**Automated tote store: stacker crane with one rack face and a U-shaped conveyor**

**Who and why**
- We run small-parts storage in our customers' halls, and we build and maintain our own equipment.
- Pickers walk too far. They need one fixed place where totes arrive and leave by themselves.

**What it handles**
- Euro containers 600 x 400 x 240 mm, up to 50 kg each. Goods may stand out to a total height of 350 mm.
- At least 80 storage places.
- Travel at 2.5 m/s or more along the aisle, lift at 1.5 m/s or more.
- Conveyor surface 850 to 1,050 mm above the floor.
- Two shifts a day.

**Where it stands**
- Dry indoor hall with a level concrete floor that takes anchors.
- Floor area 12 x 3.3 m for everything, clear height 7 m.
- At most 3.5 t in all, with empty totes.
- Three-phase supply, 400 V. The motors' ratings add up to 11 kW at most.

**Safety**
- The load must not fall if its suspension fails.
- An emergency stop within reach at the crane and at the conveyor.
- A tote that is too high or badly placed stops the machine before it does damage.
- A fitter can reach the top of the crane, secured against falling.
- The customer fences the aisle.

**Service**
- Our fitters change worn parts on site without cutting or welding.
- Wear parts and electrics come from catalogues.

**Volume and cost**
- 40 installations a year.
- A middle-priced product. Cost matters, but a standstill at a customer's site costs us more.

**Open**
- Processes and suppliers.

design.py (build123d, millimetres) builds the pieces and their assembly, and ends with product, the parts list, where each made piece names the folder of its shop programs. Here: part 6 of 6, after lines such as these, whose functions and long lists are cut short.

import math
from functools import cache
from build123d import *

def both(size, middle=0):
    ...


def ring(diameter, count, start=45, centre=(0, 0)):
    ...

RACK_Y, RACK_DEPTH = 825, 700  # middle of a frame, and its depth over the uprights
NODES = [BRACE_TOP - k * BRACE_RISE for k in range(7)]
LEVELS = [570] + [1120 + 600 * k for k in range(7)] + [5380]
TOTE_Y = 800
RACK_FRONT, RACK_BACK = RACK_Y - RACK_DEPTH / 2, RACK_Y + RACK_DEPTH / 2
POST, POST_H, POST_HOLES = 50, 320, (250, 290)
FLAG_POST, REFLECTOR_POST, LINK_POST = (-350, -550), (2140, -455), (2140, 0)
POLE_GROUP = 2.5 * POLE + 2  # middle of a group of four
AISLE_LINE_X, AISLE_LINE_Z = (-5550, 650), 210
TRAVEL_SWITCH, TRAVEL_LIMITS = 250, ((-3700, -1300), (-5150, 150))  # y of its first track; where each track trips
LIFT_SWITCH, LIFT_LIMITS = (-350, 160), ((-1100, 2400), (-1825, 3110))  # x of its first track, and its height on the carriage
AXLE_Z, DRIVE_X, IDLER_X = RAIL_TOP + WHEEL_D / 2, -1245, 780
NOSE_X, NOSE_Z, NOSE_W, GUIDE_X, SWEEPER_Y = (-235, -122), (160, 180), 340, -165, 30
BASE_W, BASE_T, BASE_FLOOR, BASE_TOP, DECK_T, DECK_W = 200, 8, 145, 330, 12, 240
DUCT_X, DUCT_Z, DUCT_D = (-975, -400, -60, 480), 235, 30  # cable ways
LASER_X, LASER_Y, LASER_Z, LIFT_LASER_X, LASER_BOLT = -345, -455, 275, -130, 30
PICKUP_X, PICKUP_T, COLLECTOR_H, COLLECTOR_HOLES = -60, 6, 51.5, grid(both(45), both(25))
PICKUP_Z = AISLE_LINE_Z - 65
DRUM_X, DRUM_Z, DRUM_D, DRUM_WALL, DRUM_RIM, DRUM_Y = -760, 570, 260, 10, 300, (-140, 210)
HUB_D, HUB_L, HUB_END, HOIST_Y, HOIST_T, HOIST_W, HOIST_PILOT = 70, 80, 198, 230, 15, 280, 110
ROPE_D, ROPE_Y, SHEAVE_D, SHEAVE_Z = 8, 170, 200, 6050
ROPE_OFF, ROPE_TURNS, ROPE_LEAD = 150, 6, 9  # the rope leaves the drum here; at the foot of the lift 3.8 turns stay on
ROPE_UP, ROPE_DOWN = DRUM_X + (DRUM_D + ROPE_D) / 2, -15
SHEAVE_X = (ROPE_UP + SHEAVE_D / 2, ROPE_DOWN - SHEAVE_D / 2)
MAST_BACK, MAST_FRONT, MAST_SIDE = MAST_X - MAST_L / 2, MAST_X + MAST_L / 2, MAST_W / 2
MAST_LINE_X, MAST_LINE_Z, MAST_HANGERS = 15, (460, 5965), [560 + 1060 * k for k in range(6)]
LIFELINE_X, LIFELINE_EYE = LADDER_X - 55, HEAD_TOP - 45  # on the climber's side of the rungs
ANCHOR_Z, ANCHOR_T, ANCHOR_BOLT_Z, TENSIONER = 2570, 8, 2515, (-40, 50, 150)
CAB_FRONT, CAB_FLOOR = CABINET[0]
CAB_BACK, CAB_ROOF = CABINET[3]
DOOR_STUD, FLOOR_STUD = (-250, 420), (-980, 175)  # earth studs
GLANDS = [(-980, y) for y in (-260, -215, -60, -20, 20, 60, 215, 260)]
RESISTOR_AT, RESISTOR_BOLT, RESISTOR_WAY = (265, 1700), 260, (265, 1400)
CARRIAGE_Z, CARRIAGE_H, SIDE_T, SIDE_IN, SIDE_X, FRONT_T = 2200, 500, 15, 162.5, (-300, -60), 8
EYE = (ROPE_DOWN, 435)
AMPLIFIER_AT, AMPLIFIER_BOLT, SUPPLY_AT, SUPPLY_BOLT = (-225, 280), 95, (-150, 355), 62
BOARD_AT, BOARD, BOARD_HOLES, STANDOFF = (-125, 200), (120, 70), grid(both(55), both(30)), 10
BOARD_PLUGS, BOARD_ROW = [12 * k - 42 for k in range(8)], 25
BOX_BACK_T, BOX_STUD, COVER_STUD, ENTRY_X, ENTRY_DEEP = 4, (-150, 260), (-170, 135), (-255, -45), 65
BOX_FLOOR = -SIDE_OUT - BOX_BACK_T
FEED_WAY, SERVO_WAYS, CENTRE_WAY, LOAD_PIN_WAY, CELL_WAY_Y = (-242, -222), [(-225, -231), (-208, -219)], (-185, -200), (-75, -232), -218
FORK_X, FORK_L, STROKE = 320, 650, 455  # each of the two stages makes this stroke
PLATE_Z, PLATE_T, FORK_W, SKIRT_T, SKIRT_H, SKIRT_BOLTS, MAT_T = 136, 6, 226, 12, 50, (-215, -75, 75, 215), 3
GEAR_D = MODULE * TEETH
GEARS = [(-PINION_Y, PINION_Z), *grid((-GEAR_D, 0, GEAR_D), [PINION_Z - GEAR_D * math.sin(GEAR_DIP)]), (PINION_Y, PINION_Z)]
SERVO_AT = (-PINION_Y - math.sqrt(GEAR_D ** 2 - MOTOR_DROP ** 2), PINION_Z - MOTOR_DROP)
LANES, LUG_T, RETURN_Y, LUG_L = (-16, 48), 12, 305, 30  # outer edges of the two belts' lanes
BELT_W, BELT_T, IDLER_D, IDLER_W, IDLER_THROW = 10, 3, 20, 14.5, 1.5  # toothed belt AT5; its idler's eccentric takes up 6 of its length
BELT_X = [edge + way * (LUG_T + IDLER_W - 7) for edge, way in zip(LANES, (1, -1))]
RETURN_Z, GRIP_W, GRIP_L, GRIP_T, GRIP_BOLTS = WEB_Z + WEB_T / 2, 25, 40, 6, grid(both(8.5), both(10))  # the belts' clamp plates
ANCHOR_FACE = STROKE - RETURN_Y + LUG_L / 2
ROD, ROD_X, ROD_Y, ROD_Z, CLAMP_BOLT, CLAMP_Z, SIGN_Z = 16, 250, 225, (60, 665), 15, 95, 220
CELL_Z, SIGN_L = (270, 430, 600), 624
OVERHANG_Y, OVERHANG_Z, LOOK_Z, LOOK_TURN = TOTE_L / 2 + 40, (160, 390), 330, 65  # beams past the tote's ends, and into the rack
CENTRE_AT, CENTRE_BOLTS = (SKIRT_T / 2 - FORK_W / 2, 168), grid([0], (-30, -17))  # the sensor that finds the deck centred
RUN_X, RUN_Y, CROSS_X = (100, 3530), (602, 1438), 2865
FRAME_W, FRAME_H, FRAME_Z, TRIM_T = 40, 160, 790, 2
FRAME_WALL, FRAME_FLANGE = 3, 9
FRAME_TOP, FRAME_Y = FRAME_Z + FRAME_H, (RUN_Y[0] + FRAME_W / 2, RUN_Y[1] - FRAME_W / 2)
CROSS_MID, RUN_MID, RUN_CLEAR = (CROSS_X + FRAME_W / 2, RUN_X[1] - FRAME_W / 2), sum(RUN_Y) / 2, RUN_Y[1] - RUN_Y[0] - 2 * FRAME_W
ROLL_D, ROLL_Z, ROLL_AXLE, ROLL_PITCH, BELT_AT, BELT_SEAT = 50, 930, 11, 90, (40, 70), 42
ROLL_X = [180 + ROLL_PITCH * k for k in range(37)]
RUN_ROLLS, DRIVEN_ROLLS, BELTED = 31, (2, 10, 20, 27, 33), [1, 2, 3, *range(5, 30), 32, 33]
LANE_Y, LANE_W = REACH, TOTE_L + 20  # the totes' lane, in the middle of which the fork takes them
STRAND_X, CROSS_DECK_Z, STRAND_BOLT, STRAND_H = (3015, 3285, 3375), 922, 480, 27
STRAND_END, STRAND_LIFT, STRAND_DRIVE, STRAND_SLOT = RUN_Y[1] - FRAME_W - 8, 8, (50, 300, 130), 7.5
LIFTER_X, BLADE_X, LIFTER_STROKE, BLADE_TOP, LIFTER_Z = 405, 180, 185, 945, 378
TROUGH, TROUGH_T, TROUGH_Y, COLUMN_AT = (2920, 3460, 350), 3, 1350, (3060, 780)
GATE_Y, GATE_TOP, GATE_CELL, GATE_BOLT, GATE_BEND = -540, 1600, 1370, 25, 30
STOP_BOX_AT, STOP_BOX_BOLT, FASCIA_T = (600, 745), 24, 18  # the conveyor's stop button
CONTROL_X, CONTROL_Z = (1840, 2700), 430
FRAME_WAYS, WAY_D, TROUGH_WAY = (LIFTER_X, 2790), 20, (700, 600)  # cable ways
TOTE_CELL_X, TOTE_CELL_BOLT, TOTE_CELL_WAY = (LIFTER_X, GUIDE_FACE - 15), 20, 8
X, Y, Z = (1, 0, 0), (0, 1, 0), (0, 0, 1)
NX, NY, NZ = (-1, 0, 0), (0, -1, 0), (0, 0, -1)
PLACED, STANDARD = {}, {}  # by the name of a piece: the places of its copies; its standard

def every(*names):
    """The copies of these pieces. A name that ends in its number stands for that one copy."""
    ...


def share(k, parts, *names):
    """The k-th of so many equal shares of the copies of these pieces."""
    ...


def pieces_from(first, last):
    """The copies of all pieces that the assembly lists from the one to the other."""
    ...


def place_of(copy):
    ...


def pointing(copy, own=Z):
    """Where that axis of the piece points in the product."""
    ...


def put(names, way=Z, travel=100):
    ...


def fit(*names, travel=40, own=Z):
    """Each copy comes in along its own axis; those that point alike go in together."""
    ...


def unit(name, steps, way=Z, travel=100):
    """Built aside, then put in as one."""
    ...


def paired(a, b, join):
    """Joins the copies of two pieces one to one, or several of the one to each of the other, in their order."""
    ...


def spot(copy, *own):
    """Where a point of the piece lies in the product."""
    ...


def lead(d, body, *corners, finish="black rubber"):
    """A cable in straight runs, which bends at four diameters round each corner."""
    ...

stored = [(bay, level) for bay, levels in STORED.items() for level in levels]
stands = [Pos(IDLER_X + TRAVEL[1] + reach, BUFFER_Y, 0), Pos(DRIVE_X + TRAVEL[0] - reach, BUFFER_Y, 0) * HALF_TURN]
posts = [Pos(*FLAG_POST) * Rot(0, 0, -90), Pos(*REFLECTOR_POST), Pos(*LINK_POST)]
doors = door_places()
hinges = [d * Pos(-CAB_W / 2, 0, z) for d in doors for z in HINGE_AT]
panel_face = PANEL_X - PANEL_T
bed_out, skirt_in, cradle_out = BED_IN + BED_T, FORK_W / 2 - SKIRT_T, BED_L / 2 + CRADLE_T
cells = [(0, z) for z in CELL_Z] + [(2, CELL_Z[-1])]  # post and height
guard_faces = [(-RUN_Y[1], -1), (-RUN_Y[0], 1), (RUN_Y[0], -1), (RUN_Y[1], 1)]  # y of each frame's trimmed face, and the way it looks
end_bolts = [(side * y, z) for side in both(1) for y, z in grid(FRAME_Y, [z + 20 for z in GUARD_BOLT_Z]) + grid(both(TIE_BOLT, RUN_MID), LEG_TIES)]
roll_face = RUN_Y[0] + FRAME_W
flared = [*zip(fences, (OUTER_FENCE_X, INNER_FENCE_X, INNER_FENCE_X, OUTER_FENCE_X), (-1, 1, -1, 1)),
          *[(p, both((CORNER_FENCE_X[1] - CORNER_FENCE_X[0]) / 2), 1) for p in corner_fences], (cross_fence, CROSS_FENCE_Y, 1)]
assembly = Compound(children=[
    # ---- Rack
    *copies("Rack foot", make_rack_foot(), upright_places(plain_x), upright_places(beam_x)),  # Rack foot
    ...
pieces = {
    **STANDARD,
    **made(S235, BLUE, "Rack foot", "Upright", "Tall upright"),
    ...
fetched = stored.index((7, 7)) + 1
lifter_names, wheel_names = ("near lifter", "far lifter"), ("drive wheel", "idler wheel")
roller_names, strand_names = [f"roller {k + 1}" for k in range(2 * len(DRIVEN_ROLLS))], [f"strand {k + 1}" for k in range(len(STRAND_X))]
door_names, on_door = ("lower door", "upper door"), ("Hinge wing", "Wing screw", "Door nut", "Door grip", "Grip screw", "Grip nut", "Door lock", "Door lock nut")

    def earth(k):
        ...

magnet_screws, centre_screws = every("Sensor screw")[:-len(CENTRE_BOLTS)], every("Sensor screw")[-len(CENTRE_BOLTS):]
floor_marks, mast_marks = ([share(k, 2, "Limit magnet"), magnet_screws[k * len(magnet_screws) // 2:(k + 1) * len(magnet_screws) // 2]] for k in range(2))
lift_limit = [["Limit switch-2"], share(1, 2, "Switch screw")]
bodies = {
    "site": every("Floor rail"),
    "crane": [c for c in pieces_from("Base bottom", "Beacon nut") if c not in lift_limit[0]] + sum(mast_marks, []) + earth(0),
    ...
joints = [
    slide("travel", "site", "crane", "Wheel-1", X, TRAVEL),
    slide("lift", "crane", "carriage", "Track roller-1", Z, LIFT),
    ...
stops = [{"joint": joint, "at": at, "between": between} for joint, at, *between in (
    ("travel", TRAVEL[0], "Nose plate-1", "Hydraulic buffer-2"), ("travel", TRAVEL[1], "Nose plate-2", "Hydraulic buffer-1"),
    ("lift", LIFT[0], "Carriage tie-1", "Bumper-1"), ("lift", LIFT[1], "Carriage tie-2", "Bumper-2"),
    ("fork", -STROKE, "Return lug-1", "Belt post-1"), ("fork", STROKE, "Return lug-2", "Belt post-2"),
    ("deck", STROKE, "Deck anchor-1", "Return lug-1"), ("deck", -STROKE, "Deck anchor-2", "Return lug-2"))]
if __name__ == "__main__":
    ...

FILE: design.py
    def per_mm(diameter):
        return 360 / (math.pi * diameter)

    couples = [
        *[{"follows": name, "drive": "travel", "between": [f"Tyre-{k + 1}", "Floor rail-1"], "friction": True} for k, name in enumerate(wheel_names)],
        {"follows": "drum", "drive": "lift", "ratio": per_mm(DRUM_D + ROPE_D), "cable": True},
        {"follows": "gear 1", "drive": "fork", "ratio": -per_mm(GEAR_D), "between": ["Fork gear-1", "Fork rack-1"]},
        *[{"follows": f"gear {k + 1}", "drive": f"gear {k}", "ratio": -1, "between": [f"Fork gear-{k + 1}", f"Fork gear-{k}"]} for k in range(1, len(GEARS))],
        {"follows": "motor gear", "drive": "gear 1", "ratio": -1, "between": ["Motor gear-1", "Fork gear-1"]},
        {"follows": "deck", "drive": "fork", "ratio": 1, "cable": True},
    ]
    drives = [
        {"joint": "travel", "by": ["Travel gearmotor-1", "Hollow shaft-1"], "rated": 1500, "peak": 2970, "speed": 2550, "brake": True},
        {"joint": "lift", "by": ["Hoist gearmotor-1", "Hoist shaft-1"], "rated": 3100, "peak": 5500, "speed": 1670, "brake": True},
        {"joint": "fork", "by": ["Servo-1", "Servo shaft-1"], "rated": 710, "peak": 1400, "speed": 500, "brake": True},
        *[{"joint": name, "by": [f"Lift cylinder-{k + 1}", f"Lift table-{k + 1}"], "rated": 1500, "peak": 1800, "speed": 60, "brake": True} for k, name in enumerate(lifter_names)],
        *[{"joint": name, "by": [f"Strand-{k + 1}", f"Strand beam-{k + 1}"], "rated": 400, "peak": 500, "speed": 15} for k, name in enumerate(strand_names)],
        *[{"joint": name, "by": [f"Motor axle-{k + 1}", f"Motor roller-{k + 1}"], "rated": 1.4, "peak": 3.5, "speed": 1150} for k, name in enumerate(roller_names)],
    ]

    # ---- Joins
    def welded(*pairs):
        return [join for a, b in pairs for join in paired(a, b, "weld")]

    def pressed(*pairs):
        return [join for a, b in pairs for join in paired(a, b, "press")]

    def clipped_to(rail, *names):
        return paired(every(*names), f"DIN rail-{rail}", "clamp")

    def resting(number, bay, level):
        return [[f"Tote-{number}", f"{side} support-{len(LEVELS) * bay + level + 1}", "rests"] for side in ("Left", "Right")]

    joins = [
        *welded(("Rack foot", ["Upright", "Tall upright"]), ("Post", "Post foot"), ("Stand rib", "Buffer stand"), ("Leg", "Leg foot"), ("Leg", "Leg cap")),
        *welded(("Floor rail", "Sole plate-4"), ("Top rail", "Cross beam-3")),  # each rail's one fixed point, welded and touched up on site; in its clips it can expand
        *[[f"Leg tie-{k + 1}", f"Leg-{k // 2 * 2 + end}", "weld"] for k in range(len(PLACED["Leg tie"])) for end in (1, 2)],
        *welded(("Column", "Column foot"), ("Column", ["Near trough", "Trough"]), ("Bulkhead", ["Near trough", "Trough"]), ("Trough", "Near trough"), ("Trough end", "Trough"),
                ("Near trough end", "Near trough"), ("Cross deck", "Bulkhead"), ("Lifter blade", "Lifter platen"), ("Lifter blade", "Lifter back"),
                ("Blade cap", "Lifter blade"), ("Trough rib", ["Near trough", "Trough"])),
        *welded(*[(name, "Base bottom") for name in ("Base rib", "Base side", "Base end")], ("Base side", "Base end"),
                *[(name, "Base top") for name in ("Base rib", "Base side", "Base end", "Base gusset", "Hoist plate", "Hoist gusset", "Step arm")], ("Base gusset", "Base side"),
                ("Hoist gusset", "Hoist plate"), ("Cabinet seat", "Step arm"), (["Laser arm", "Laser strut"], "Base side-1"), ("Laser strut", "Laser arm"), ("Pickup bracket", "Base side-2")),
        *welded(("Wheel cheek", "Housing end"), ("Wheel cheek", "Nose plate"), ("Arm eye", "Torque arm"), ("Mast cleat", "Mast foot"), ("Rung", "Stile-1"), ("Rung", "Stile-2")),
        *welded(*[(name, side) for name in ("Head floor", "Roller pad") for side in ("Head near side", "Head far side")], ("Lifeline arm", "Head floor"), ("Lifeline arm", "Roller pad-1")),
        *welded((["Cabinet near side", "Cabinet far side", "Cabinet lug", "Panel boss"], "Cabinet shell"), (["Drum hub", "Drum barrel"], "Drum web"), ("Drum rim", "Drum barrel")),
        *welded(*[(["Carriage front", "Carriage tie", "Roller bar"], side) for side in ("Carriage near side", "Carriage far side")], ("Collector plate", "Carriage near side")),
        *welded(("Bed shoe", "Drive cheek"), ("Bed shoe", "Plain cheek"), ("Return lug", "Slide web"), *[(["Tote guide", "Cradle bar"], end) for end in every("Cradle end")]),
        # A tyre's band comes 0.2 under its nominal bore, which makes 0.3 of grip; it is drawn at the nominal bore
        *paired("Tyre band", "Wheel", "press"), *paired("Wheel", ["Drive shaft", "Idler shaft"], "press"), *paired("Wheel bearing inner", ["Drive shaft", "Idler shaft"], "press"),
        *paired("Lip seal", "Seal cover", "press"), *paired("Sheave bearing outer", "Sheave", "press"), *paired("Gear bearing outer", "Fork gear", "press"),
        *[join for line in ("Aisle", "Mast") for bar in every(f"{line} conductor", f"{line} earth bar") for join in paired(f"{line} hanger", bar, "clamp")],
        *clipped_to(1, "Terminal row"), *clipped_to(2, "Breaker", "Small breaker", "Contactor"), *clipped_to(3, "Control supply", "Safety relay", "Brake relay"), *clipped_to(4, "PLC"),
        *paired("Rod clamp", [f"Gauge post-{k}" for k in (1, 2, 3, 4, 2, 4)], "clamp"), *paired("Cross clamp", "Gauge post", "clamp"), *paired("Cross clamp", "Gauge rod", "clamp"),
        *paired("Photocell", [f"Gauge post-{k + 1}" for k, _ in cells], "clamp"), *paired("Cell reflector", [f"Gauge post-{k + 2}" for k, _ in cells], "clamp"),
        *[join for name, ks in (("Rack cell", (1, 3)), ("Overhang cell", (1, 4)), ("Overhang reflector", (2, 3))) for join in paired(name, [f"Gauge post-{k}" for k in ks], "clamp")],
        *paired(["Gate foot", "Gate photocell", "Gate reflector"], "Gate", "clamp"),
        *pressed(("Fence cap", pieces_from("Outer fence", "Cross fence")), ("Housing dowel", "Base end"), ("Arm bush", ["Torque arm", "Arm eye"])),
        *pressed((every("Frame grommet")[:4], ["Near inner frame", "Inner frame"]), (every("Frame grommet")[4:], ["Outer frame", "Far outer frame"]),
                 ("Trough grommet", ["Near trough", "Trough"]), ("Base grommet", "Base side"), (["Resistor grommet", "Resistor nut"], "Cabinet shell"),
                 ("Hatch nut", "Side guard"), ("Plate nut", "Mounting plate"), ("Leaf nut", "Cabinet far side"), *[(name, ["Lower door", "Upper door"]) for name in ("Door nut", "Grip nut")],
                 ("Earth stud", ["Cabinet shell", "Lower door", "Upper door", "Box back", "Box cover"])),
        *paired("Cable entry", "Box back", "glue"), *paired("Lift reflector", "Carriage tie-2", "glue"), *paired("Door seal", "Lower door", "glue"),
        *paired("Filter fan", "Cabinet near side", "snap"), *paired("Deck mat", "Deck plate", "glue"), *paired("Rope turns", "Drum barrel", "linked"),
        *[join for k, cell in enumerate(stored) if k + 1 != fetched for join in resting(k + 1, *cell)],
    ]

    # ---- Order of assembly
    def sides(names, axis=Y, travel=100):
        """The first half of the copies comes from the minus side, and the second half from the plus side."""
        names = [names] if isinstance(names, str) else names
        return put(share(0, 2, *names), tuple(-c for c in axis), travel) + put(share(1, 2, *names), axis, travel)

    def bearings(k, parts, name, way, travel):
        return put(share(k, parts, f"{name} bearing inner", f"{name} bearing outer"), way, travel)

    def earthed(k):
        stud, *rest = earth(k)
        return fit(stud, own=NZ, travel=15) + fit(*rest, travel=15)

    def door_unit(k):
        """It is hung 15 toward its hinges, and slid so that its cams go behind the flange."""
        def own(*names):
            return share(k, 2, *names)

        door = door_names[k].capitalize()
        steps = [*put(door), *fit(own("Door nut"), own("Grip nut"), travel=10), *earthed(k + 1), *fit(own("Door grip"), own=NY), *fit(own("Grip screw")),
                 *[step for n in (2 * k, 2 * k + 1) for step in fit(share(n, 4, "Door lock", "Lock spindle"))], *fit(own("Door lock nut")), *fit(own("Lock cam"), own=NZ), *fit(own("Cam screw")),
                 *(fit(pieces_from("Selector", "Main switch"), "Control nut", travel=80) if k else put("Door seal"))]
        return [{"group": door_names[k], "steps": steps}, {"put": ["@" + door_names[k]], "path": [(0, 15, 0), tuple(100 * c for c in pointing(f"{door}-1", NY))]}]

    def wheel_unit(k):
        def own(*names):
            return share(k, 2, *names)

        out, back, away = ((Y, NY, NX), (NY, Y, X))[k]
        pins = [f"Roller pin-{2 * k + n}" for n in (1, 2)]
        return unit(wheel_names[k] + " unit", [
            *put(own("Housing end")), *put(own("Wheel cheek"), away), *put(own("Nose plate"), NZ),
            *unit(wheel_names[k], put(own("Wheel")) + put(own("Tyre band", "Tyre"), out), Z, 350), *put(("Drive shaft", "Idler shaft")[k], out, 400), *put(own("Wheel spacer"), back, 350),
            *put(own("Grease shield")[:1], back, 300), *put(own("Grease shield")[1:], out, 60),
            *bearings(2 * k, 4, "Wheel", back, 300), *bearings(2 * k + 1, 4, "Wheel", out, 60),
            *(unit("seal", put("Seal cover") + fit("Lip seal"), back, 300) + put("Blind cover-1", out) if k == 0 else fit(["Blind cover-2", "Blind cover-3"])), *fit(own("Cover screw")),
            *put(own("Guide hub", "Guide tread")[::2], NZ), *put(own("Guide hub", "Guide tread")[1::2], NZ), *fit(pins, travel=100), *fit([p.replace("Roller pin", "Pin nut") for p in pins]),
            *fit(share(k, 3, "Adjusting nut"), own("Jack screw")),
            *put(("Rail sweeper", "Link bracket")[k], away), *fit(own("Sweeper screw")),
        ], away) + put(own("Claw")[:1], out, 120) + put(own("Claw")[1:], back, 120) + fit(own("Housing bolt"), travel=65)

    def support_nuts(way, into, rise):
        """They go in through the upright's open back, above or below the support, on the side away from the nearest brace."""
        def goes(nut):
            _, y, z = spot(nut, 0, 0, 0)
            return pointing(nut)[0] == way and (RACK_Y - y) * into > 0 and (z - min(NODES, key=lambda node: abs(node - z))) * rise > 0

        return {"put": [nut for nut in every("Support nut") if goes(nut)], "path": [(8 * way, 0, 0), (0, 0, 45 * rise), (0, 35 * into, 0), (-200 * way, 0, 0)]}

    rack_steps = [
        *put("Rack foot"), *put(["Upright", "Tall upright"]), *put(share(0, 2, "Brace") + every("Low brace")), *put(share(1, 2, "Brace") + every("Top strut")),
        *[{"put": every("Brace spacer")[k::2], "path": [(0, -50, 0), (100 * side, 0, 0)]} for k, side in enumerate((1, -1))],
        *fit("Upright sleeve", travel=60), *fit("Brace bolt", travel=70), *fit("Brace nut", travel=15), *put("Left support", X, 50), *put("Right support", NX, 50), *fit("Support bolt", travel=15),
        *[support_nuts(way, into, rise) for way in both(1) for into in both(1) for rise in both(1)],
        *sides("Rack tie"), *fit("Tie bolt", travel=20), *fit("Tie nut", travel=70), *put("Tote", NY, 650),
        *fit("Aisle hanger", "Aisle hanger screw"), *fit("Aisle hanger nut", travel=70), *fit(["Aisle conductor", "Aisle earth bar"]),
        *put("Sole plate"), *put("Floor rail"), *fit("Rail clip", own=Y), *fit("Clip bolt", travel=32),
        *put("Magnet stand"), *fit(*floor_marks),
    ]
    base_steps = [
        *put("Base bottom"), *put("Base rib"), *sides("Base side"), *sides("Base end", X), *put("Base top"), *put(["Hoist plate", "Step arm"]), *put(["Hoist gusset", "Cabinet seat"]),
        *put("Laser arm", NY), *put("Laser strut", X), *sides("Base gusset", travel=80), *put("Pickup bracket", Y), *fit("Base grommet", travel=12), *fit("Housing dowel"), *wheel_unit(0), *wheel_unit(1),
        *put(["Hoist gearmotor", "Hoist shaft"], Y, 130), *fit("Hoist bolt"), *put("Drum key", X),
        *unit("drum", [*put("Drum hub"), *put("Drum web", NY), *put("Drum barrel", NY, 400), *sides("Drum rim"),
                       {"put": every("Rope turns"), "in_place": "wound"}, *fit("Rope clamp", "Rope clamp bolt", travel=60)], NY, 400),
        *put("Drum washer", NY, 300), *fit("Drum lock washer", "Drum bolt", travel=300),
        *put("Wheel key", X), *put(["Travel gearmotor", "Hollow shaft"], NY, 200), *fit("Shaft lock washer", "Shaft bolt", travel=55),
        *unit("torque arm", put("Torque arm") + put("Arm eye"), NY, 300), *put(["Arm bush", "Bush sleeve"], Z, 50), *fit("Torque arm screw", travel=28), *fit("Bush bolt", travel=70),
        *put("Step"), *fit("Step screw", "Laser", "Laser screw"), *put("Bumper-1"), *put("Data link", X), *fit("Link screw", travel=60), *fit("Limit switch-1", every("Pickup screw")[len(COLLECTOR_HOLES):]),
    ]
    mast_steps = [
        *unit("mast", [*put("Mast"), *unit("mast foot", put("Mast foot") + put("Mast cleat") + fit("Foot bolt", travel=65), NZ, 400), *fit("Port screw", travel=70), *fit("Cleat screw"),
                       *put("Lift rail", X), *fit("Lift rail screw", "Mast hanger", "Mast hanger screw", ["Mast conductor", "Mast earth bar"], *mast_marks)]),
        *fit("Foot nut"),
    ]
    fork_steps = [
        *put("Bed shoe"), *put(["Drive cheek", "Plain cheek"]),
        *fit("Bed roller", "Gear pin", "Gear pin washer", "Gear pin nut", "Centre sensor", centre_screws), *put(["Servo", "Servo shaft"], NX, 50), *fit("Servo screw"), *fit("Servo key", own=X, travel=8),
        *unit("middle slide", [*put("Slide web"), *put("Return lug"), *fit("Return roller", "Return screw", travel=27), *put(["Slide rail", "Fork rack"], NZ), *fit(["Slide screw", "Rack screw"])], Y, 700),
        *[step for k in range(len(GEARS)) for step in unit(f"gear {k + 1}", put(f"Fork gear-{k + 1}") + bearings(k, len(GEARS), "Gear", X, 20), X, 30)], *put("Gear clip", NY, 20),
        *fit("Motor gear", "Motor gear washer", "Motor gear screw", travel=25),
        *unit("deck", [*put("Deck plate"), *put("Deck skirt", NZ), *fit("Deck roller", "Skirt screw", "Centre target")], Y, 700),
        *sides("Deck anchor", Y, 170), *sides("Deck clamp", Y, 170), *fit("Anchor screw"), *put("Deck mat"),
        *[step for k, way in enumerate((NY, Y)) for step in unit(f"belt post {k + 1}", put(f"Belt post-{k + 1}") + put(f"Belt clamp-{k + 1}") + fit(share(k, 2, "Belt clamp screw")), way, 30)], *fit("Belt post screw"),
    ]
    carriage_steps = [
        *unit("carriage", [
            *put("Carriage front"), *put("Carriage tie-1", NZ), *put("Carriage tie-2"), *put("Roller bar", NX), *put("Carriage near side", NY), *put("Carriage far side", Y), *put("Collector plate", NX),
            *fit("Track roller", travel=45), *fit("Roller washer", "Roller nut", travel=30), *put("Lift reflector", NZ, 20), *put("Safety gear", NY), *fit("Safety gear bolt"), *put("Mast collector", Y), *fit("Collector screw"),
            *fit(*lift_limit, "Socket shim"), *put("Rope socket"), *fit("Load pin", travel=65), *fit("Socket nut"),
            *unit("box back", put("Box back") + earthed(3), NY), *fit("Box back screw", ["Servo drive", "Carriage supply", "Standoff"], "Drive screw", "Sensor board", "Board screw"), *put("Cable entry", NY),
            *unit("box cover", put("Box cover") + earthed(4) + fit(["Box lock", "Box lock spindle"], "Box lock nut"), NY, 160), *fit("Box screw"),
            *unit("fork", fork_steps, Z, 150), *fit("Shoe screw"),
            *sides("Cradle end"), *fit("Cradle screw"), *put("Cradle bar"), *put("Tote guide"), *put([f"Rod clamp-{k}" for k in (1, 2, 3, 4)], Z, 20), *fit("Rod clamp screw"), *put("Gauge post", Z, 60),
            *put("Overhang cell", Z, 550), *put(["Rod clamp-5", "Rod clamp-6"], Z, 500), *put(["Photocell-1", "Cell reflector-1"], Z, 450), *put("Rack cell", Z, 450), *put("Overhang reflector", Z, 450),
            *put(every("Photocell")[1:] + every("Cell reflector")[1:], Z, 450), *put("Cross clamp"), *put("Gauge rod", X, 550), *put("Sign plate", X), *fit("Sign screw"),
        ], Z, 3900),
    ]
    head_steps = unit("head", [
        *put("Head floor"), *put("Head near side", NY), *put("Head far side", Y), *put("Lifeline arm", NX), *put("Roller pad"), *fit("Bumper-2"),
    ]) + [
        *fit("Head screw", travel=50),
        *[step for k in range(2) for step in unit(f"sheave {k + 1}", [
            *put(f"Sheave-{k + 1}"), *bearings(2 * k + 1, 4, "Sheave", Y, 30), *put(f"Sheave spacer-{k + 3}", NY), *bearings(2 * k, 4, "Sheave", NY, 30),
            *put(f"Roller pin-{k + 9}", Y), *put(f"Sheave spacer-{k + 1}", NY)], Y, 60)],
        *fit(["Pin nut-9", "Pin nut-10"], travel=28), *put("Sheave guard", Y), *fit("Sheave guard screw"),
        *[step for k in range(4) for step in put(share(k, 4, "Top guide hub", "Top guide tread"))], *fit([f"Roller pin-{k}" for k in range(5, 9)], travel=100), *fit([f"Pin nut-{k}" for k in range(5, 9)], travel=28),
    ]
    cabinet_steps = [
        *unit("cabinet", [
            *put("Cabinet shell"), *put("Cabinet near side", NY), *put("Cabinet far side", Y), *put("Cabinet lug", X), *put("Panel boss", NX),
            *fit("Leaf nut", "Resistor nut", "Resistor grommet", travel=10), *earthed(0), *fit("Filter fan", ["Gland", "Large gland"], ["Gland nut", "Large gland nut"], "Braking resistor", "Resistor screw"),
            *unit("mounting plate", put("Mounting plate") + fit("Plate nut"), NX), *fit("Plate screw", "DIN rail", "DIN rail screw"),
            *fit(pieces_from("Terminal row", "Line filter"), "Inverter screw"),
        ]),
        *fit("Lug screw", "Seat screw"),
        *put("Ladder stay", NX), *fit("Stay screw"), *unit("ladder", put("Stile-1") + put("Rung", Y) + put("Stile-2", Y) + fit("Stile sleeve"), NX), *fit("Stile bolt", travel=45), *fit("Stile nut"),
        *put("Lifeline anchor", NX), *fit("Lifeline screw"), *put("Adjusting nut-5"), *put("Lifeline tensioner"), *fit("Adjusting nut-6", travel=35),
        *put(pieces_from("Beacon foot", "Beacon cap")), *fit("Beacon nut", travel=20),
        *door_unit(0), *door_unit(1), *[step for k in range(len(hinges)) for step in put(share(k, len(hinges), "Hinge leaf", "Hinge wing"), Y)], *fit(["Leaf screw", "Wing screw"]),
    ]
    aisle_steps = [
        *unit("crane", base_steps + mast_steps + carriage_steps + head_steps + cabinet_steps, X, 3000),  # it is rolled onto the rail's end
        *put("Aisle collector", X, 800), *fit(every("Pickup screw")[:len(COLLECTOR_HOLES)]),
        *[step for k in range(len(stands)) for step in unit(f"buffer {k + 1}", [
            *put(f"Buffer stand-{k + 1}"), *put(share(k, 2, "Stand rib"), Z, 250), *fit(f"Hydraulic buffer-{k + 1}", travel=320), *fit(share(k, 2, "Buffer screw"))], NY, 300)],
        *[step for k, (head, way) in enumerate((("Reflector-1", NY), ("Reflector-2", X), ("Fixed data link", X))) for step in unit(f"post {k + 1}", [
            *put(f"Post foot-{k + 1}"), *put(f"Post-{k + 1}"), *fit(head, own=NX), *fit(share(k, len(posts), "Post screw"), travel=60)], way, 200)],
        *put("Cross beam", X), *put("Left cross beam", NX), *fit("Beam bolt", travel=75), *fit("Beam nut"), *put("Top rail", X, 7100), *put("Clamp plate"), *fit("Clamp bar", own=Y), *fit("Clamp bolt", travel=105),
    ]

    conveyor_steps = [
        *put(["Leg foot", "Levelling foot"]), *put("Leg"), *put("Leg tie"), *put("Leg cap"), *put("Levelling nut"), *put("Skid"), *put("Column foot"), *fit("Skid screw"), *put("Column"),
        *put("Trough"), *put("Near trough"), *put("Trough end", Y), *put("Near trough end", NY), *put(["Bulkhead", "Trough rib"]), *put("Cross deck"),
        *put("Lifter bed", Z, 20), *fit("Lifter bed screw"), *[step for k in range(2) for step in put(share(k, 2, "Lift cylinder", "Lift table"))], *fit("Cylinder screw"),
        *put("Lifter platen"), *fit("Platen screw"), *put("Lifter blade"), *put(["Blade cap", "Lifter back"]), *sides("End guard", X, 50), *fit(every("Guard screw")[-2 * len(end_bolts):]),
        *put(["Inner frame", "Near inner frame"]), *put(["Inner cross frame", "Outer cross frame"]), *fit("Torque plate", own=Y), *fit("Torque plate screw", "Conveyor roller", travel=20),
        *[step for k in range(len(roller_names)) for step in fit(share(k, len(roller_names), "Motor roller", "Motor axle"), travel=20)],
        {"put": every("Roller belt"), "in_place": "opened"}, *put("Outer frame", NY), *put("Far outer frame", Y), *fit("Leg screw", "Trough screw", travel=20), *fit("Frame grommet", "Trough grommet", travel=15),
        *[step for k in range(3) for step in put(share(k, 3, "Strand", "Strand beam", "Strand belt"), Z, 180)], *put("Deck window"), *fit(["Strand screw", "Window screw"]),
        *put("Cross trim", NX), *sides("Outer trim"), *put("Inner trim-1", Y), *put("Inner trim-2", NY), *put(["Corner guide", "Tote cell"]), *fit("Frame screw"),
        *put(["Fence strap", "Long strap"]), *fit("Strap screw"),
        *[step for k, bar in enumerate(pieces_from("Outer fence", "Cross fence")) for step in unit(f"fence {k + 1}", put(bar) + fit(share(k, len(flared), "Fence cap"), travel=15))],
        *put(["End stop", "Gate foot"]), *fit(["Fence screw", "End stop screw", "Gate screw"]),
        *unit("fascia", put("Fascia") + fit("Conveyor stop", share(0, 2, "Switch screw")), X), *fit("Fascia screw"),
        *[step for k, (_, look) in enumerate(guard_faces) for step in unit(f"side guard {k + 1}", put(f"Side guard-{k + 1}") + fit(share(k, 4, "Hatch nut")), (0, look, 0), 30) + put(share(k, 4, "Hatch", "Small hatch"), (0, look, 0), 30)],
        *fit(every("Guard screw")[:-2 * len(end_bolts)], "Hatch screw"),
        *unit("gate", put("Gate") + put(["Gate photocell", "Gate reflector"], NZ, 450)), *put("Conveyor control", NZ), *fit("Control screw"),
    ]
    order = rack_steps + aisle_steps + conveyor_steps

    # ---- Ropes and belts
    def fork_belt(x, way):
        x, r, z, end = FORK_X + x, (IDLER_D + BELT_T) / 2, CARRIAGE_Z + RETURN_Z, -way * (ANCHOR_FACE + GRIP_L)
        return {"d": BELT_T, "finish": "black rubber", "through": [
            ["carriage", (x, end, z - r), (0, way, 0)], ["middle slide", (x, way * RETURN_Y, z - r), (0, way, 0)], ["middle slide", (x, way * (RETURN_Y + r), z), Z],
            ["middle slide", (x, way * RETURN_Y, z + r), (0, -way, 0)], ["deck", (x, end, z + r), (0, -way, 0)]]}

    ropes = [
        {"d": ROPE_D, "finish": "steel", "through": [
            ["drum", (ROPE_UP, ROPE_OFF, DRUM_Z), Z], ["crane", (ROPE_UP, ROPE_OFF, DRUM_Z + 20), Z], ["crane", (ROPE_UP, ROPE_Y, SHEAVE_Z), Z], *[["crane", (x, ROPE_Y, SHEAVE_Z + SHEAVE_D / 2), X] for x in SHEAVE_X],
            ["crane", (ROPE_DOWN, ROPE_Y, SHEAVE_Z), NZ], ["carriage", spot("Rope socket-1", 0, 0, 52), NZ]]},
        # The ladder's safety line; its thimble at the head's eye is left out
        lead(ROPE_D, "crane", (LIFELINE_X, 0, LIFELINE_EYE - 25), spot("Lifeline tensioner-1", 0, 0, TENSIONER[2]), finish="steel"),
        *[fork_belt(x, way) for x, way in zip(BELT_X, (1, -1))],
    ]

    # ---- Wiring
    # 400 V 3~ 32 A comes from the isolator of the conveyor's enclosure, ahead of its contactors, to the aisle's conductor line. In 6 mm2 it goes on by the collector, the main
    #   switch, the 32 A breaker, the crane's two contactors and the line filter to the travel inverter (9 A, peak 18) and the hoist inverter (12.5 A, peak 25). Each inverter
    #   feeds its motor and reads its encoder by a cable of its own; both brake into the resistor, and take their commands from the PLC by its bus.
    # Each brake has its relay, whose coil lies in series with its inverter's brake output and the safety relay: it opens only once the motor has its torque, and drops if the inverter trips.
    # 230 V, from ahead of the crane's contactors through the second 6 A breaker, goes up the mast's line with the bus and the stop loop to the servo drive (2.6 A, peak 8),
    #   which feeds the fork's servo, brake and encoder, and to the carriage's 24 V 2.5 A supply. That feeds the load pin and, by the sensor board, eight photocells: four gauge the tote,
    #   two look past its ends, and two into the rack. The servo drive reads them and the centre sensor; travel and lift wait until the deck is centred and both ends are clear.
    # 24 V 10 A from the control supply, behind the first 6 A breaker, feeds the PLC, the safety relay, two lasers, the data link, the selectors, the signal tower and two fans.
    # One stop loop of two channels runs through both stop buttons, the final tracks of both limit switches, the load pin and the safety gear's switch, by the conductor lines' second
    #   group of poles, into both safety relays. The crane's drops its contactors and brakes, and takes the inverters' torque off. The conveyor's drops the conveyor's drives.
    #   The carriage's switches are the last in the loop, and behind them both channels feed the servo drive's safe torque off. The controls and the load pin keep their supply in a stop,
    #   so that the loop can close again; only the isolator makes the aisle's line dead, and the main switch the mast's.
    #   The limit switches' other tracks open the loop if an axis has not slowed down by then. A key selector bridges a final limit, to creep off it.
    # 24 V 40 A in the conveyor's enclosure, behind its contactors, feeds ten motor rollers (2 A each), three strands (2.5 A) and two lifters (7 A). A fused branch ahead of them
    #   feeds the gate, the fixed data link and four tote cells, which stop a tote at each lifter and in each corner.
    # The middle bar of each conductor line is the earth. It reaches the terminal row, and from there the motors and a stud on the cabinet and on each door; the carriage's box and
    #   its cover have their own. Each stud stands in a bare spot, with a serrated washer under its lug.
    # The supply's 32 A fuses, and the fence with interlocked gates that keeps people out of the aisle, belong to the site.
    def shifted(at, dx=0, dy=0, dz=0):
        return (at[0] + dx, at[1] + dy, at[2] + dz)

    def terminal(copy, end, y=0):
        """On the front of a device in the cabinet: end is 1 above, -1 below."""
        box = next(c for c in assembly.children if c.location == place_of(copy)).bounding_box()
        low = 0.7 * (panel_face - box.min.X) if box.size.Z < 200 else panel_face - box.min.X - 3 - 18 * (end > 0)
        return (panel_face - low, box.center().Y + y, box.center().Z + end * 0.39 * box.size.Z)

    def wire(a, b, x, d=5):
        """Leaves one terminal toward the door, runs at x, and goes back to the other."""
        return lead(d, "crane", a, (x, *a[1:]), (x, *b[1:]), b, finish="#2a4a8c rubber" if d < 5 else "black rubber")

    def from_gland(k, d, *corners, dx=0):
        """From the terminal row down through a gland of the cabinet's floor."""
        x, y = GLANDS[k][0] + dx, GLANDS[k][1]
        start = terminal("Terminal row-1", -1, 0.68 * y + 2 * dx)
        return lead(d, "crane", start, (x, *start[1:]), (x, y, CAB_FLOOR + 150), *[(x, y, c) if isinstance(c, (int, float)) else c for c in corners])

    def to_door(k, start, x, z, *corners, d=5, finish="black rubber"):
        """Crosses to a door beside its hinges, z above its lower edge, in a loop that bends as the door opens."""
        loop = [tuple((doors[k] * Pos(*at, z)).position) for at in ((-285, 150), (-285, 90), (-250, 60), (-200, 60))]
        fixed, moving = lead(d, "crane", start, (x, *start[1:]), (x, 230, start[2]), *loop[:2], finish=finish), lead(d, door_names[k], *loop[2:], *corners)
        return {**fixed, "through": fixed["through"] + moving["through"]}

    def to_control(copy, deep, start, x, z, d=5, up=0):
        return to_door(1, start, x, z, spot(copy, -60, up, -deep - 45), spot(copy, 0, up, -deep - 45), spot(copy, 0, up, -deep), d=d)

    def to_lug(k):
        return [spot(f"Earth lug-{k}", x, 0, z) for x, z in ((45, 30), (45, 3), (20, 3))]

    green = "#7c9a1e rubber"
    duct, over_hoist, pickup = DUCT_Z, DRUM_Z + 182, spot("Aisle collector-1", -25, 45, COLLECTOR_H - 10)
    link_x, board_y, notch_y = IDLER_X - NOSE_X[0] + 30, CELL_WAY_Y + 15, FEED_WAY[1]
    bus = terminal("PLC-1", -1, -86), terminal("Travel inverter-1", 1, 15)
    crane_leads = [
        from_gland(4, 16, duct + 4, (DUCT_X[2], 20, duct + 4), (DUCT_X[2], 330, duct + 4), (50, 330, duct + 4), (50, pickup[1], pickup[2]), pickup),
        # The stop loop: to the travel's limit switch, and from there to the aisle's collector
        from_gland(5, 7, duct - 8.5, (-880, 35, duct - 8.5), (DUCT_X[2], 35, duct - 8.5), (DUCT_X[2], 200, duct - 8.5), (10, 200, 200), (30, TRAVEL_SWITCH, PICKUP_Z - 12), spot("Limit switch-1", 0, 20, 12), dx=-4),
        lead(7, "crane", spot("Limit switch-1", 60, 20, 12), shifted(spot("Limit switch-1", 60, 20, 12), 70), shifted(pickup, 45, 0, -50), shifted(pickup, dz=-50)),
        from_gland(0, 10, 640, (-930, -240, 560), (-930, -240, AXLE_Z + 195)),
        from_gland(1, 7, 620, (-705, -225, 520), (-705, -225, AXLE_Z + 150)),
        from_gland(7, 10, 690, (-930, 350, 690), (-900, 350, over_hoist), (DRUM_X + 262, 350, over_hoist)),
        from_gland(6, 7, 650, (-910, 392, 660), (-880, 392, over_hoist), (-260, 392, over_hoist), (-200, HOIST_Y + 97.5, over_hoist + 10), (-200, HOIST_Y + 97.5, DRUM_Z + 155)),
        from_gland(3, 10, duct - 4, (DUCT_X[1] - 4, -20, duct - 4), (DUCT_X[1] - 4, -215, duct - 4), (DUCT_X[1] - 4, -215, 385), (DUCT_X[1] - 4, -MAST_SIDE - 12, 400), (DUCT_X[1] - 4, -MAST_SIDE - 12, MAST_LINE_Z[0])),
        from_gland(2, 5, duct + 9, (-900, -30, duct + 9), (DUCT_X[1] + 5, -30, duct + 9), (DUCT_X[1] + 5, LASER_Y, duct + 9), (LASER_X - 30, LASER_Y, duct - 10), (LASER_X + 30, LASER_Y, duct - 10), (LASER_X + 30, LASER_Y, LASER_Z - 21), dx=2.6),
        from_gland(2, 5, duct + 28, (-900, -10, duct + 28), (LIFT_LASER_X - 50, -10, duct + 28), (LIFT_LASER_X, 55, duct + 28), (LIFT_LASER_X, 55, BASE_TOP + 35), (LIFT_LASER_X, 19, BASE_TOP + 35), dx=-2.6),
        from_gland(5, 5, duct - 20, (-900, 10, duct - 20), (DUCT_X[3] - 80, 10, duct - 20), (DUCT_X[3], 10, duct), (DUCT_X[3], 150, duct), (link_x, 150, duct + 10), (link_x, 32, duct + 10), dx=4),
        to_control("Main switch-1", 70, terminal("Terminal row-1", 1, 60), -990, 40, 13, -6.5), to_control("Main switch-1", 70, terminal("Breaker-1", 1), -860, 170, 13, 6.5),
        to_control("Stop button-1", 50, terminal("Safety relay-1", -1, 6), -850, 140), *[to_control(f"Selector-{k}", 45, terminal("PLC-1", -1, y), -810, z) for k, y, z in ((1, 105, 335), (2, 10, 290))],
        lead(4, "crane", terminal("Terminal row-1", -1, 120), shifted(terminal("Terminal row-1", -1, 120), -200), *to_lug(1), finish=green),
        *[to_door(k, terminal("Terminal row-1", 1, y), -975, DOOR_STUD[1] + 40, *to_lug(k + 2), d=4, finish=green) for k, y in enumerate((100, 80))],
        wire(terminal("Travel inverter-1", 1, 30), terminal("Hoist inverter-1", 1, -45), -955, 6),  # their common DC link
        wire(terminal("Breaker-1", -1), terminal("Contactor-1", -1), -840, 12), wire(terminal("Contactor-1", 1), terminal("Contactor-2", 1), -820, 12),
        wire(terminal("Contactor-2", -1), terminal("Line filter-1", 1), -865, 12), wire(terminal("Small breaker-1", -1), terminal("Breaker-1", -1, -18), -780, 8),
        wire(terminal("Small breaker-2", -1), terminal("Breaker-1", -1, 18), -780, 8),
        lead(5, "crane", bus[0], shifted(bus[0], -110), shifted(bus[1], -40), bus[1]), wire(terminal("Travel inverter-1", 1, 42), terminal("Hoist inverter-1", 1, -55), -965),
        *[wire(terminal(f"{name} inverter-1", -1), terminal("Terminal row-1", 1, y), -958, 7) for name, y in (("Travel", -140), ("Hoist", -30))],  # the encoders
        *[wire(terminal("Line filter-1", -1, y), terminal(f"{name} inverter-1", -1, 30), x, 12) for name, y, x in (("Travel", -15, -985), ("Hoist", 15, -970))],
        *[wire(terminal(f"{name} inverter-1", -1, -30), terminal("Terminal row-1", 1, y), -962, 10) for name, y in (("Travel", -160), ("Hoist", -65))],
        *[wire(terminal(f"{name} inverter-1", 1), terminal("Safety relay-1", -1, y), -945, 4) for name, y in (("Travel", -17), ("Hoist", -6))],
        wire(terminal("Small breaker-1", 1), terminal("Control supply-1", -1, -24), -830, 7), wire(terminal("Control supply-1", 1, 8), terminal("PLC-1", -1, -105), -820, 4),
        wire(terminal("Control supply-1", 1, 24), terminal("Safety relay-1", 1, -17), -820, 4),
        *[wire(terminal("Safety relay-1", -1, 17), terminal(f"Contactor-{k}", 1, 18), -830 - 8 * k, 4) for k in (1, 2)],
        *[wire(terminal(f"{name} inverter-1", 1, -20), terminal(f"Brake relay-{k}", -1, -6), -952, 4) for k, name in ((1, "Travel"), (2, "Hoist"))],
        *[wire(terminal("Safety relay-1", 1, 11 * k - 5), terminal(f"Brake relay-{k}", 1), -805 - 8 * k, 4) for k in (1, 2)],
        *[lead(4, "crane", a, (-790, *a[1:]), (-790, 215 + 8 * k, a[2] - 30), (-790, 215 + 8 * k, b[2] + 30), (-790, *b[1:]), b)
          for k, (a, b) in enumerate(((terminal("Brake relay-2", -1), terminal("Terminal row-1", 1, 180)), (terminal("Brake relay-1", -1), terminal("Terminal row-1", 1, 160)),
                                      (terminal("PLC-1", -1, 86), terminal("Terminal row-1", 1, 140)), (terminal("Safety relay-1", -1, -12), terminal("Terminal row-1", 1, 120))))],
        lead(7, "crane", terminal("Small breaker-2", 1), shifted(terminal("Small breaker-2", 1), -120), (-860, 200, 1793), (-860, 200, 1192), shifted(terminal("Terminal row-1", 1, 172), -100), terminal("Terminal row-1", 1, 172)),
        lead(4, "crane", terminal("PLC-1", 1, -86), shifted(terminal("PLC-1", 1, -86), -35), spot("Beacon foot-1", -40, 20, -90), spot("Beacon foot-1", 0, 0, -60), spot("Beacon foot-1", 0, 0, -18)),
        lead(4, "crane", terminal("PLC-1", 1, -105), shifted(terminal("PLC-1", 1, -105), -35), spot("Filter fan-1", -30, -30, -90), spot("Filter fan-1", 0, 0, -65), spot("Filter fan-1", 0, 0, -34)),
        lead(4, "crane", terminal("Terminal row-1", -1, -160), shifted(terminal("Terminal row-1", -1, -160), -120), spot("Filter fan-2", 0, 0, -90), spot("Filter fan-2", 0, 0, -34)),
        lead(6, "crane", terminal("Hoist inverter-1", 1, 45), shifted(terminal("Hoist inverter-1", 1, 45), -45), (-940, 305, 1560), (CAB_BACK - 13, 305, 1560), (CAB_BACK - 13, RESISTOR_WAY[0], 1480),
             (CAB_BACK - 13, *RESISTOR_WAY), (CAB_BACK + 32, *RESISTOR_WAY), (CAB_BACK + 32, RESISTOR_AT[0], RESISTOR_AT[1] - RESISTOR_BOLT + 15)),
    ]

    def on_carriage(d, *corners):
        return lead(d, "carriage", *[shifted(c, dz=CARRIAGE_Z) for c in corners])

    def plugged(x, row):
        """Over a header of the sensor board, and down into it."""
        return [(BOARD_AT[0] + x, y, BOARD_AT[1] + row * BOARD_ROW) for y in (board_y - 15, BOX_FLOOR - STANDOFF - 1.6)]

    amplifier_foot, socket = AMPLIFIER_AT[1] - AMPLIFIER_BOLT + 12, (FORK_X - bed_out - 190, SERVO_AT[0], SERVO_AT[1] + 37)
    post_back, far_post = FORK_X - ROD_X - 12, FORK_X + ROD_X
    cell_ends = [[(32, y, z), (post_back, y, z)] for y, z in [(-ROD_Y + 5 - 5 * k, z) for k, z in enumerate(CELL_Z)] + [(ROD_Y, CELL_Z[-1])]]
    cell_ends += [[(32, y, LOOK_Z), (post_back + 4, y, LOOK_Z)] for y in (-ROD_Y - 10, ROD_Y + 10)]
    cell_ends += [[(32, -OVERHANG_Y, OVERHANG_Z[0] - 7), (post_back - 2, -OVERHANG_Y, OVERHANG_Z[0] - 7)],
                  [(32, ROD_Y - 5, ROD_Z[1] + 5), (far_post, ROD_Y - 5, ROD_Z[1] + 5), (far_post, ROD_Y + 35, ROD_Z[1] + 5), (far_post, ROD_Y + 35, 300), (far_post, OVERHANG_Y, 240), (far_post, OVERHANG_Y, OVERHANG_Z[0] + 20)]]
    carriage_leads = [
        on_carriage(7, (-335, -161, 210), (-335, -161, 135), (-335, notch_y, 120), (-320, notch_y, 55), (*FEED_WAY, 55), (*FEED_WAY, amplifier_foot)),
        # The stop loop: from the load pin through the safety gear's switch and the limit switch to the mast's collector
        on_carriage(5, (EYE[0], ROPE_Y + 46, EYE[1]), (EYE[0], 240, EYE[1]), (-110, 240, 400), (-110, 195, 360), (-110, 195, 5), (-110, 150, 5), (-110, 150, 235), (-167, 150, 235)),
        on_carriage(5, (-262, 150, 240), (-330, 150, 240), (-330, 150, LIFT_SWITCH[1] + 20)),
        on_carriage(5, (-315, 150, LIFT_SWITCH[1] - 20), (-315, 150, 120), (-315, 195, 120), (-95, 195, 110), (-95, 195, 5), (-95, -200, 5), (-355, -200, 5), (-355, -200, 100), (-355, -161, 135), (-355, -161, 210)),
        on_carriage(4, (FORK_X + CENTRE_AT[0] - 9, CENTRE_AT[1], 45), (150, CENTRE_AT[1], 45), (150, -187, 52), (-140, -187, 52), (*CENTRE_WAY, 52), (*CENTRE_WAY, 205), (AMPLIFIER_AT[0] + 27, CENTRE_WAY[1], 205)),
        lead(4, "carriage", (AMPLIFIER_AT[0] + 27, -230, CARRIAGE_Z + BOX_STUD[1]), *to_lug(4), finish=green),
        lead(4, "carriage", *to_lug(4)[::-1], spot("Earth lug-4", 45, -30, 100), *to_lug(5), finish=green),
        *[on_carriage(6, (x, y, amplifier_foot), (x, y, socket[2]), (socket[0], y, socket[2])) for x, y in SERVO_WAYS],
        on_carriage(5, (AMPLIFIER_AT[0] + 27, -255, 270), (SUPPLY_AT[0], -255, 270), (SUPPLY_AT[0], -255, SUPPLY_AT[1] - SUPPLY_BOLT + 12)),
        on_carriage(4, (SUPPLY_AT[0], board_y - 15, SUPPLY_AT[1] - SUPPLY_BOLT + 12), *plugged(BOARD_PLUGS[0], 1)),
        # The load pin's 24 V
        on_carriage(4, (SUPPLY_AT[0] + 20, LOAD_PIN_WAY[1], 315), (*LOAD_PIN_WAY, 315), (*LOAD_PIN_WAY, 5), (LOAD_PIN_WAY[0], 207, 5), (LOAD_PIN_WAY[0], 207, EYE[1]), (EYE[0] - 11, 207, EYE[1])),
        on_carriage(4, (AMPLIFIER_AT[0] + 27, board_y - 35, 250), (BOARD_AT[0] + BOARD_PLUGS[-2], board_y - 35, 250), *plugged(BOARD_PLUGS[-2], 1)),
        *[on_carriage(4, *plugged(x, -1)[::-1], (BOARD_AT[0] + x, CELL_WAY_Y, 56 + 4.2 * n), (28, CELL_WAY_Y, 56 + 4.2 * n), (32, end[0][1], 56 + 4.2 * n), *end) for n, (x, end) in enumerate(zip(BOARD_PLUGS, cell_ends))],
    ]

    way_y, way_z = TROUGH_WAY
    control_end, inside = (CONTROL_X[1], way_y, way_z), FRAME_Z + 40

    in_way = ring(19, 10, 0)  # ten cables side by side in the trough's grommet

    def roller_leads(side):
        """Each motor roller of one run, and its lifter, has its own lead from the enclosure, inside the inner frame."""
        y, axle_end, motor = side * FRAME_Y[0], side * (roll_face - 8), spot(f"Lift cylinder-{1 + (side > 0)}", 75, 0, LIFTER_Z + 170)
        ends = [[(ROLL_X[k], y - 7 * side, inside + 50), (ROLL_X[k], y - 7 * side, ROLL_Z), (ROLL_X[k], axle_end, ROLL_Z)] for k in DRIVEN_ROLLS[:-1]]
        ends.insert(0, [(FRAME_WAYS[0], y, 640), shifted(motor, dz=60), motor])
        leads = []
        for n, (end, (dx, dy), (wy, wz)) in enumerate(zip(ends, ring(9, 5), in_way[5:])):
            riser, low, high = (FRAME_WAYS[1] + dx, y + dy), 690 + 6 * n, inside + 6 * n
            start = [(CONTROL_X[1], riser[1], low)] if side > 0 else [
                shifted(control_end, 0, wy, wz), (3000, way_y + wy, way_z + wz), (3100 + 6 * n, way_y - 30, 680), (3100 + 6 * n, 30 - way_y, 680), (3000, wy - way_y, way_z + wz), (riser[0], wy - way_y, way_z + wz)]
            leads.append(lead(4 if n else 5, "site", *start, (*riser, low), (*riser, high), (end[0][0], y, high), *end))
        return leads

    def in_trough(k, *corners):
        start = shifted(control_end, 0, *in_way[k])
        return lead(4, "site", start, (2990, *start[1:]), *corners)

    def tote_cell_leads(side):
        """They run inside the outer frame, and cross under the rollers."""
        y, leads = side * FRAME_Y[1], []
        for x, shift in zip(TOTE_CELL_X, both(2.5)):
            riser = FRAME_WAYS[1] + shift
            start = [(CONTROL_X[1], way_y + 35, 730 + shift), (riser, way_y + 35, 730 + shift)] if side > 0 else [
                shifted(control_end, dy=shift), (3000, way_y + shift, way_z), (3085 + shift, way_y - 30, 680), (3085 + shift, 30 - way_y, 680), (3000, shift - way_y, way_z), (riser, shift - way_y, way_z)]
            leads.append(lead(4, "site", *start, (riser, y, 730), (riser, y, inside), (x, y, inside), (x, y, FRAME_TOP - FRAME_FLANGE - 3)))
        return leads

    corner_x, (stop_y, stop_z) = ROLL_X[DRIVEN_ROLLS[-1]], STOP_BOX_AT
    site_leads = [
        *roller_leads(-1), *roller_leads(1), *tote_cell_leads(-1), *tote_cell_leads(1),
        lead(6, "site", (CONTROL_X[1], stop_y + 20, 470), (2850, stop_y + 20, 470), (2850, stop_y, TROUGH[2] - 10), (RUN_X[1] - 25, stop_y, TROUGH[2] - 10), (RUN_X[1] - 25, stop_y, stop_z), spot("Conveyor stop-1", 0, 0, 0)),
        *[in_trough(k, (x, way_y - 20, 700), (x, 0, 700), (x, 0, CROSS_DECK_Z - STRAND_DRIVE[2])) for k, x in enumerate(STRAND_X)],
        *[in_trough(k, (corner_x, way_y - 20, 720), (corner_x, side * 560, 720), (corner_x, side * 560, 890), (corner_x, side * (roll_face - 12), 890), (corner_x, side * (roll_face - 12), CROSS_DECK_Z - 4)) for k, side in ((3, 1), (4, -1))],
        lead(4, "site", (CONTROL_X[1], FRAME_Y[0] - 10, 640), (CROSS_X - 60, FRAME_Y[0] - 10, 640), (CROSS_X - 20, 500, 770), (CROSS_X - 20, GATE_Y + 35, 770),
             *[(x, GATE_Y + 35, z) for x, z in ((CROSS_X - 20, 1010), (CROSS_MID[0], 1010), (CROSS_MID[0], GATE_CELL))], spot("Gate photocell-1", 0, 14, 0)),
        *[lead(d, "site", (CONTROL_X[0] + dx, way_y + dy, CONTROL_Z), (CONTROL_X[0] + dx, way_y + dy, d / 2), (x, way_y + dy, d / 2), (x, RACK_FRONT - 17, d / 2), (x, RACK_FRONT - 17, z), (AISLE_LINE_X[1], RACK_FRONT - 12, z))
          for d, dx, dy, x, z in ((16, 80, 0, 800, AISLE_LINE_Z + POLE_GROUP), (7, 50, -20, 770, AISLE_LINE_Z - POLE_GROUP))],  # the aisle's feed, and the stop loop
        lead(18, "site", (CONTROL_X[0] + 160, way_y, 0), (CONTROL_X[0] + 160, way_y, CONTROL_Z)),  # the building's supply, 5 x 6 mm2, from a duct in the floor
        lead(5, "site", (LINK_POST[0] - 50, way_y, CONTROL_Z), (LINK_POST[0] - 50, way_y, 3), (LINK_POST[0] - 50, 70, 3), (LINK_POST[0] - 50, 0, 80), spot("Fixed data link-1", -25, 0, POST_HOLES[0] - 20)),
    ]

    cell, deck_top = spot(f"Tote-{fetched}", 0, 0, 0), spot("Deck mat-1", 0, 0, MAT_T)[2]

    product = {
        "name": "Miniload stacker crane with rack and conveyor",
        "yearly": 40,
        "pieces": pieces, "bodies": bodies, "joins": joins, "joints": joints, "stops": stops, "couples": couples, "drives": drives,
        "tools": [{"on": "Deck mat-1", "at": spot("Deck mat-1", 0, 0, MAT_T), "payload_kg": 50}],
        "cables": ropes + crane_leads + carriage_leads + site_leads,
        "order": order,
        "show": [
            {"move": {"travel": LIFTER_X - FORK_X, "lift": BLADE_TOP + LIFTER_STROKE - deck_top + 30}, "seconds": 0.8},
            {"move": {"fork": -LANE_Y / 2}, "seconds": 0.5},
            {"move": {"lift": BLADE_TOP + LIFTER_STROKE - deck_top - 30}, "seconds": 0.2},
            {"move": {"fork": 0, "far lifter": LIFTER_STROKE, **dict.fromkeys(strand_names, STRAND_LIFT)}, "seconds": 0.5},
            {"move": {"travel": cell[0] - FORK_X, "lift": cell[2] - deck_top - 30, "near lifter": -LIFTER_STROKE}, "seconds": 2.2},
            {"move": {"fork": TOTE_Y / 2}, "seconds": 0.7},
            {"move": {"lift": cell[2] - deck_top}, "seconds": 0.2},
            {"move": {"fork": 0, "tote": -TOTE_Y, **dict.fromkeys(strand_names, 0), **dict.fromkeys(roller_names[:len(DRIVEN_ROLLS)], 720)}, "seconds": 1},
        ],
        "carries": [{"on": ["Deck mat-1"], "newtons": 490}],
        "spec": {"grams": 3350000, "volts": 400, "watts": 11000},
        "stands": False,
        # Floor anchors go through the holes in these; the anchors aren't drawn
        "mounted": every("Rack foot", "Sole plate", "Buffer stand", "Post foot", "Magnet stand", "Leg foot", "Levelling foot"),
    }
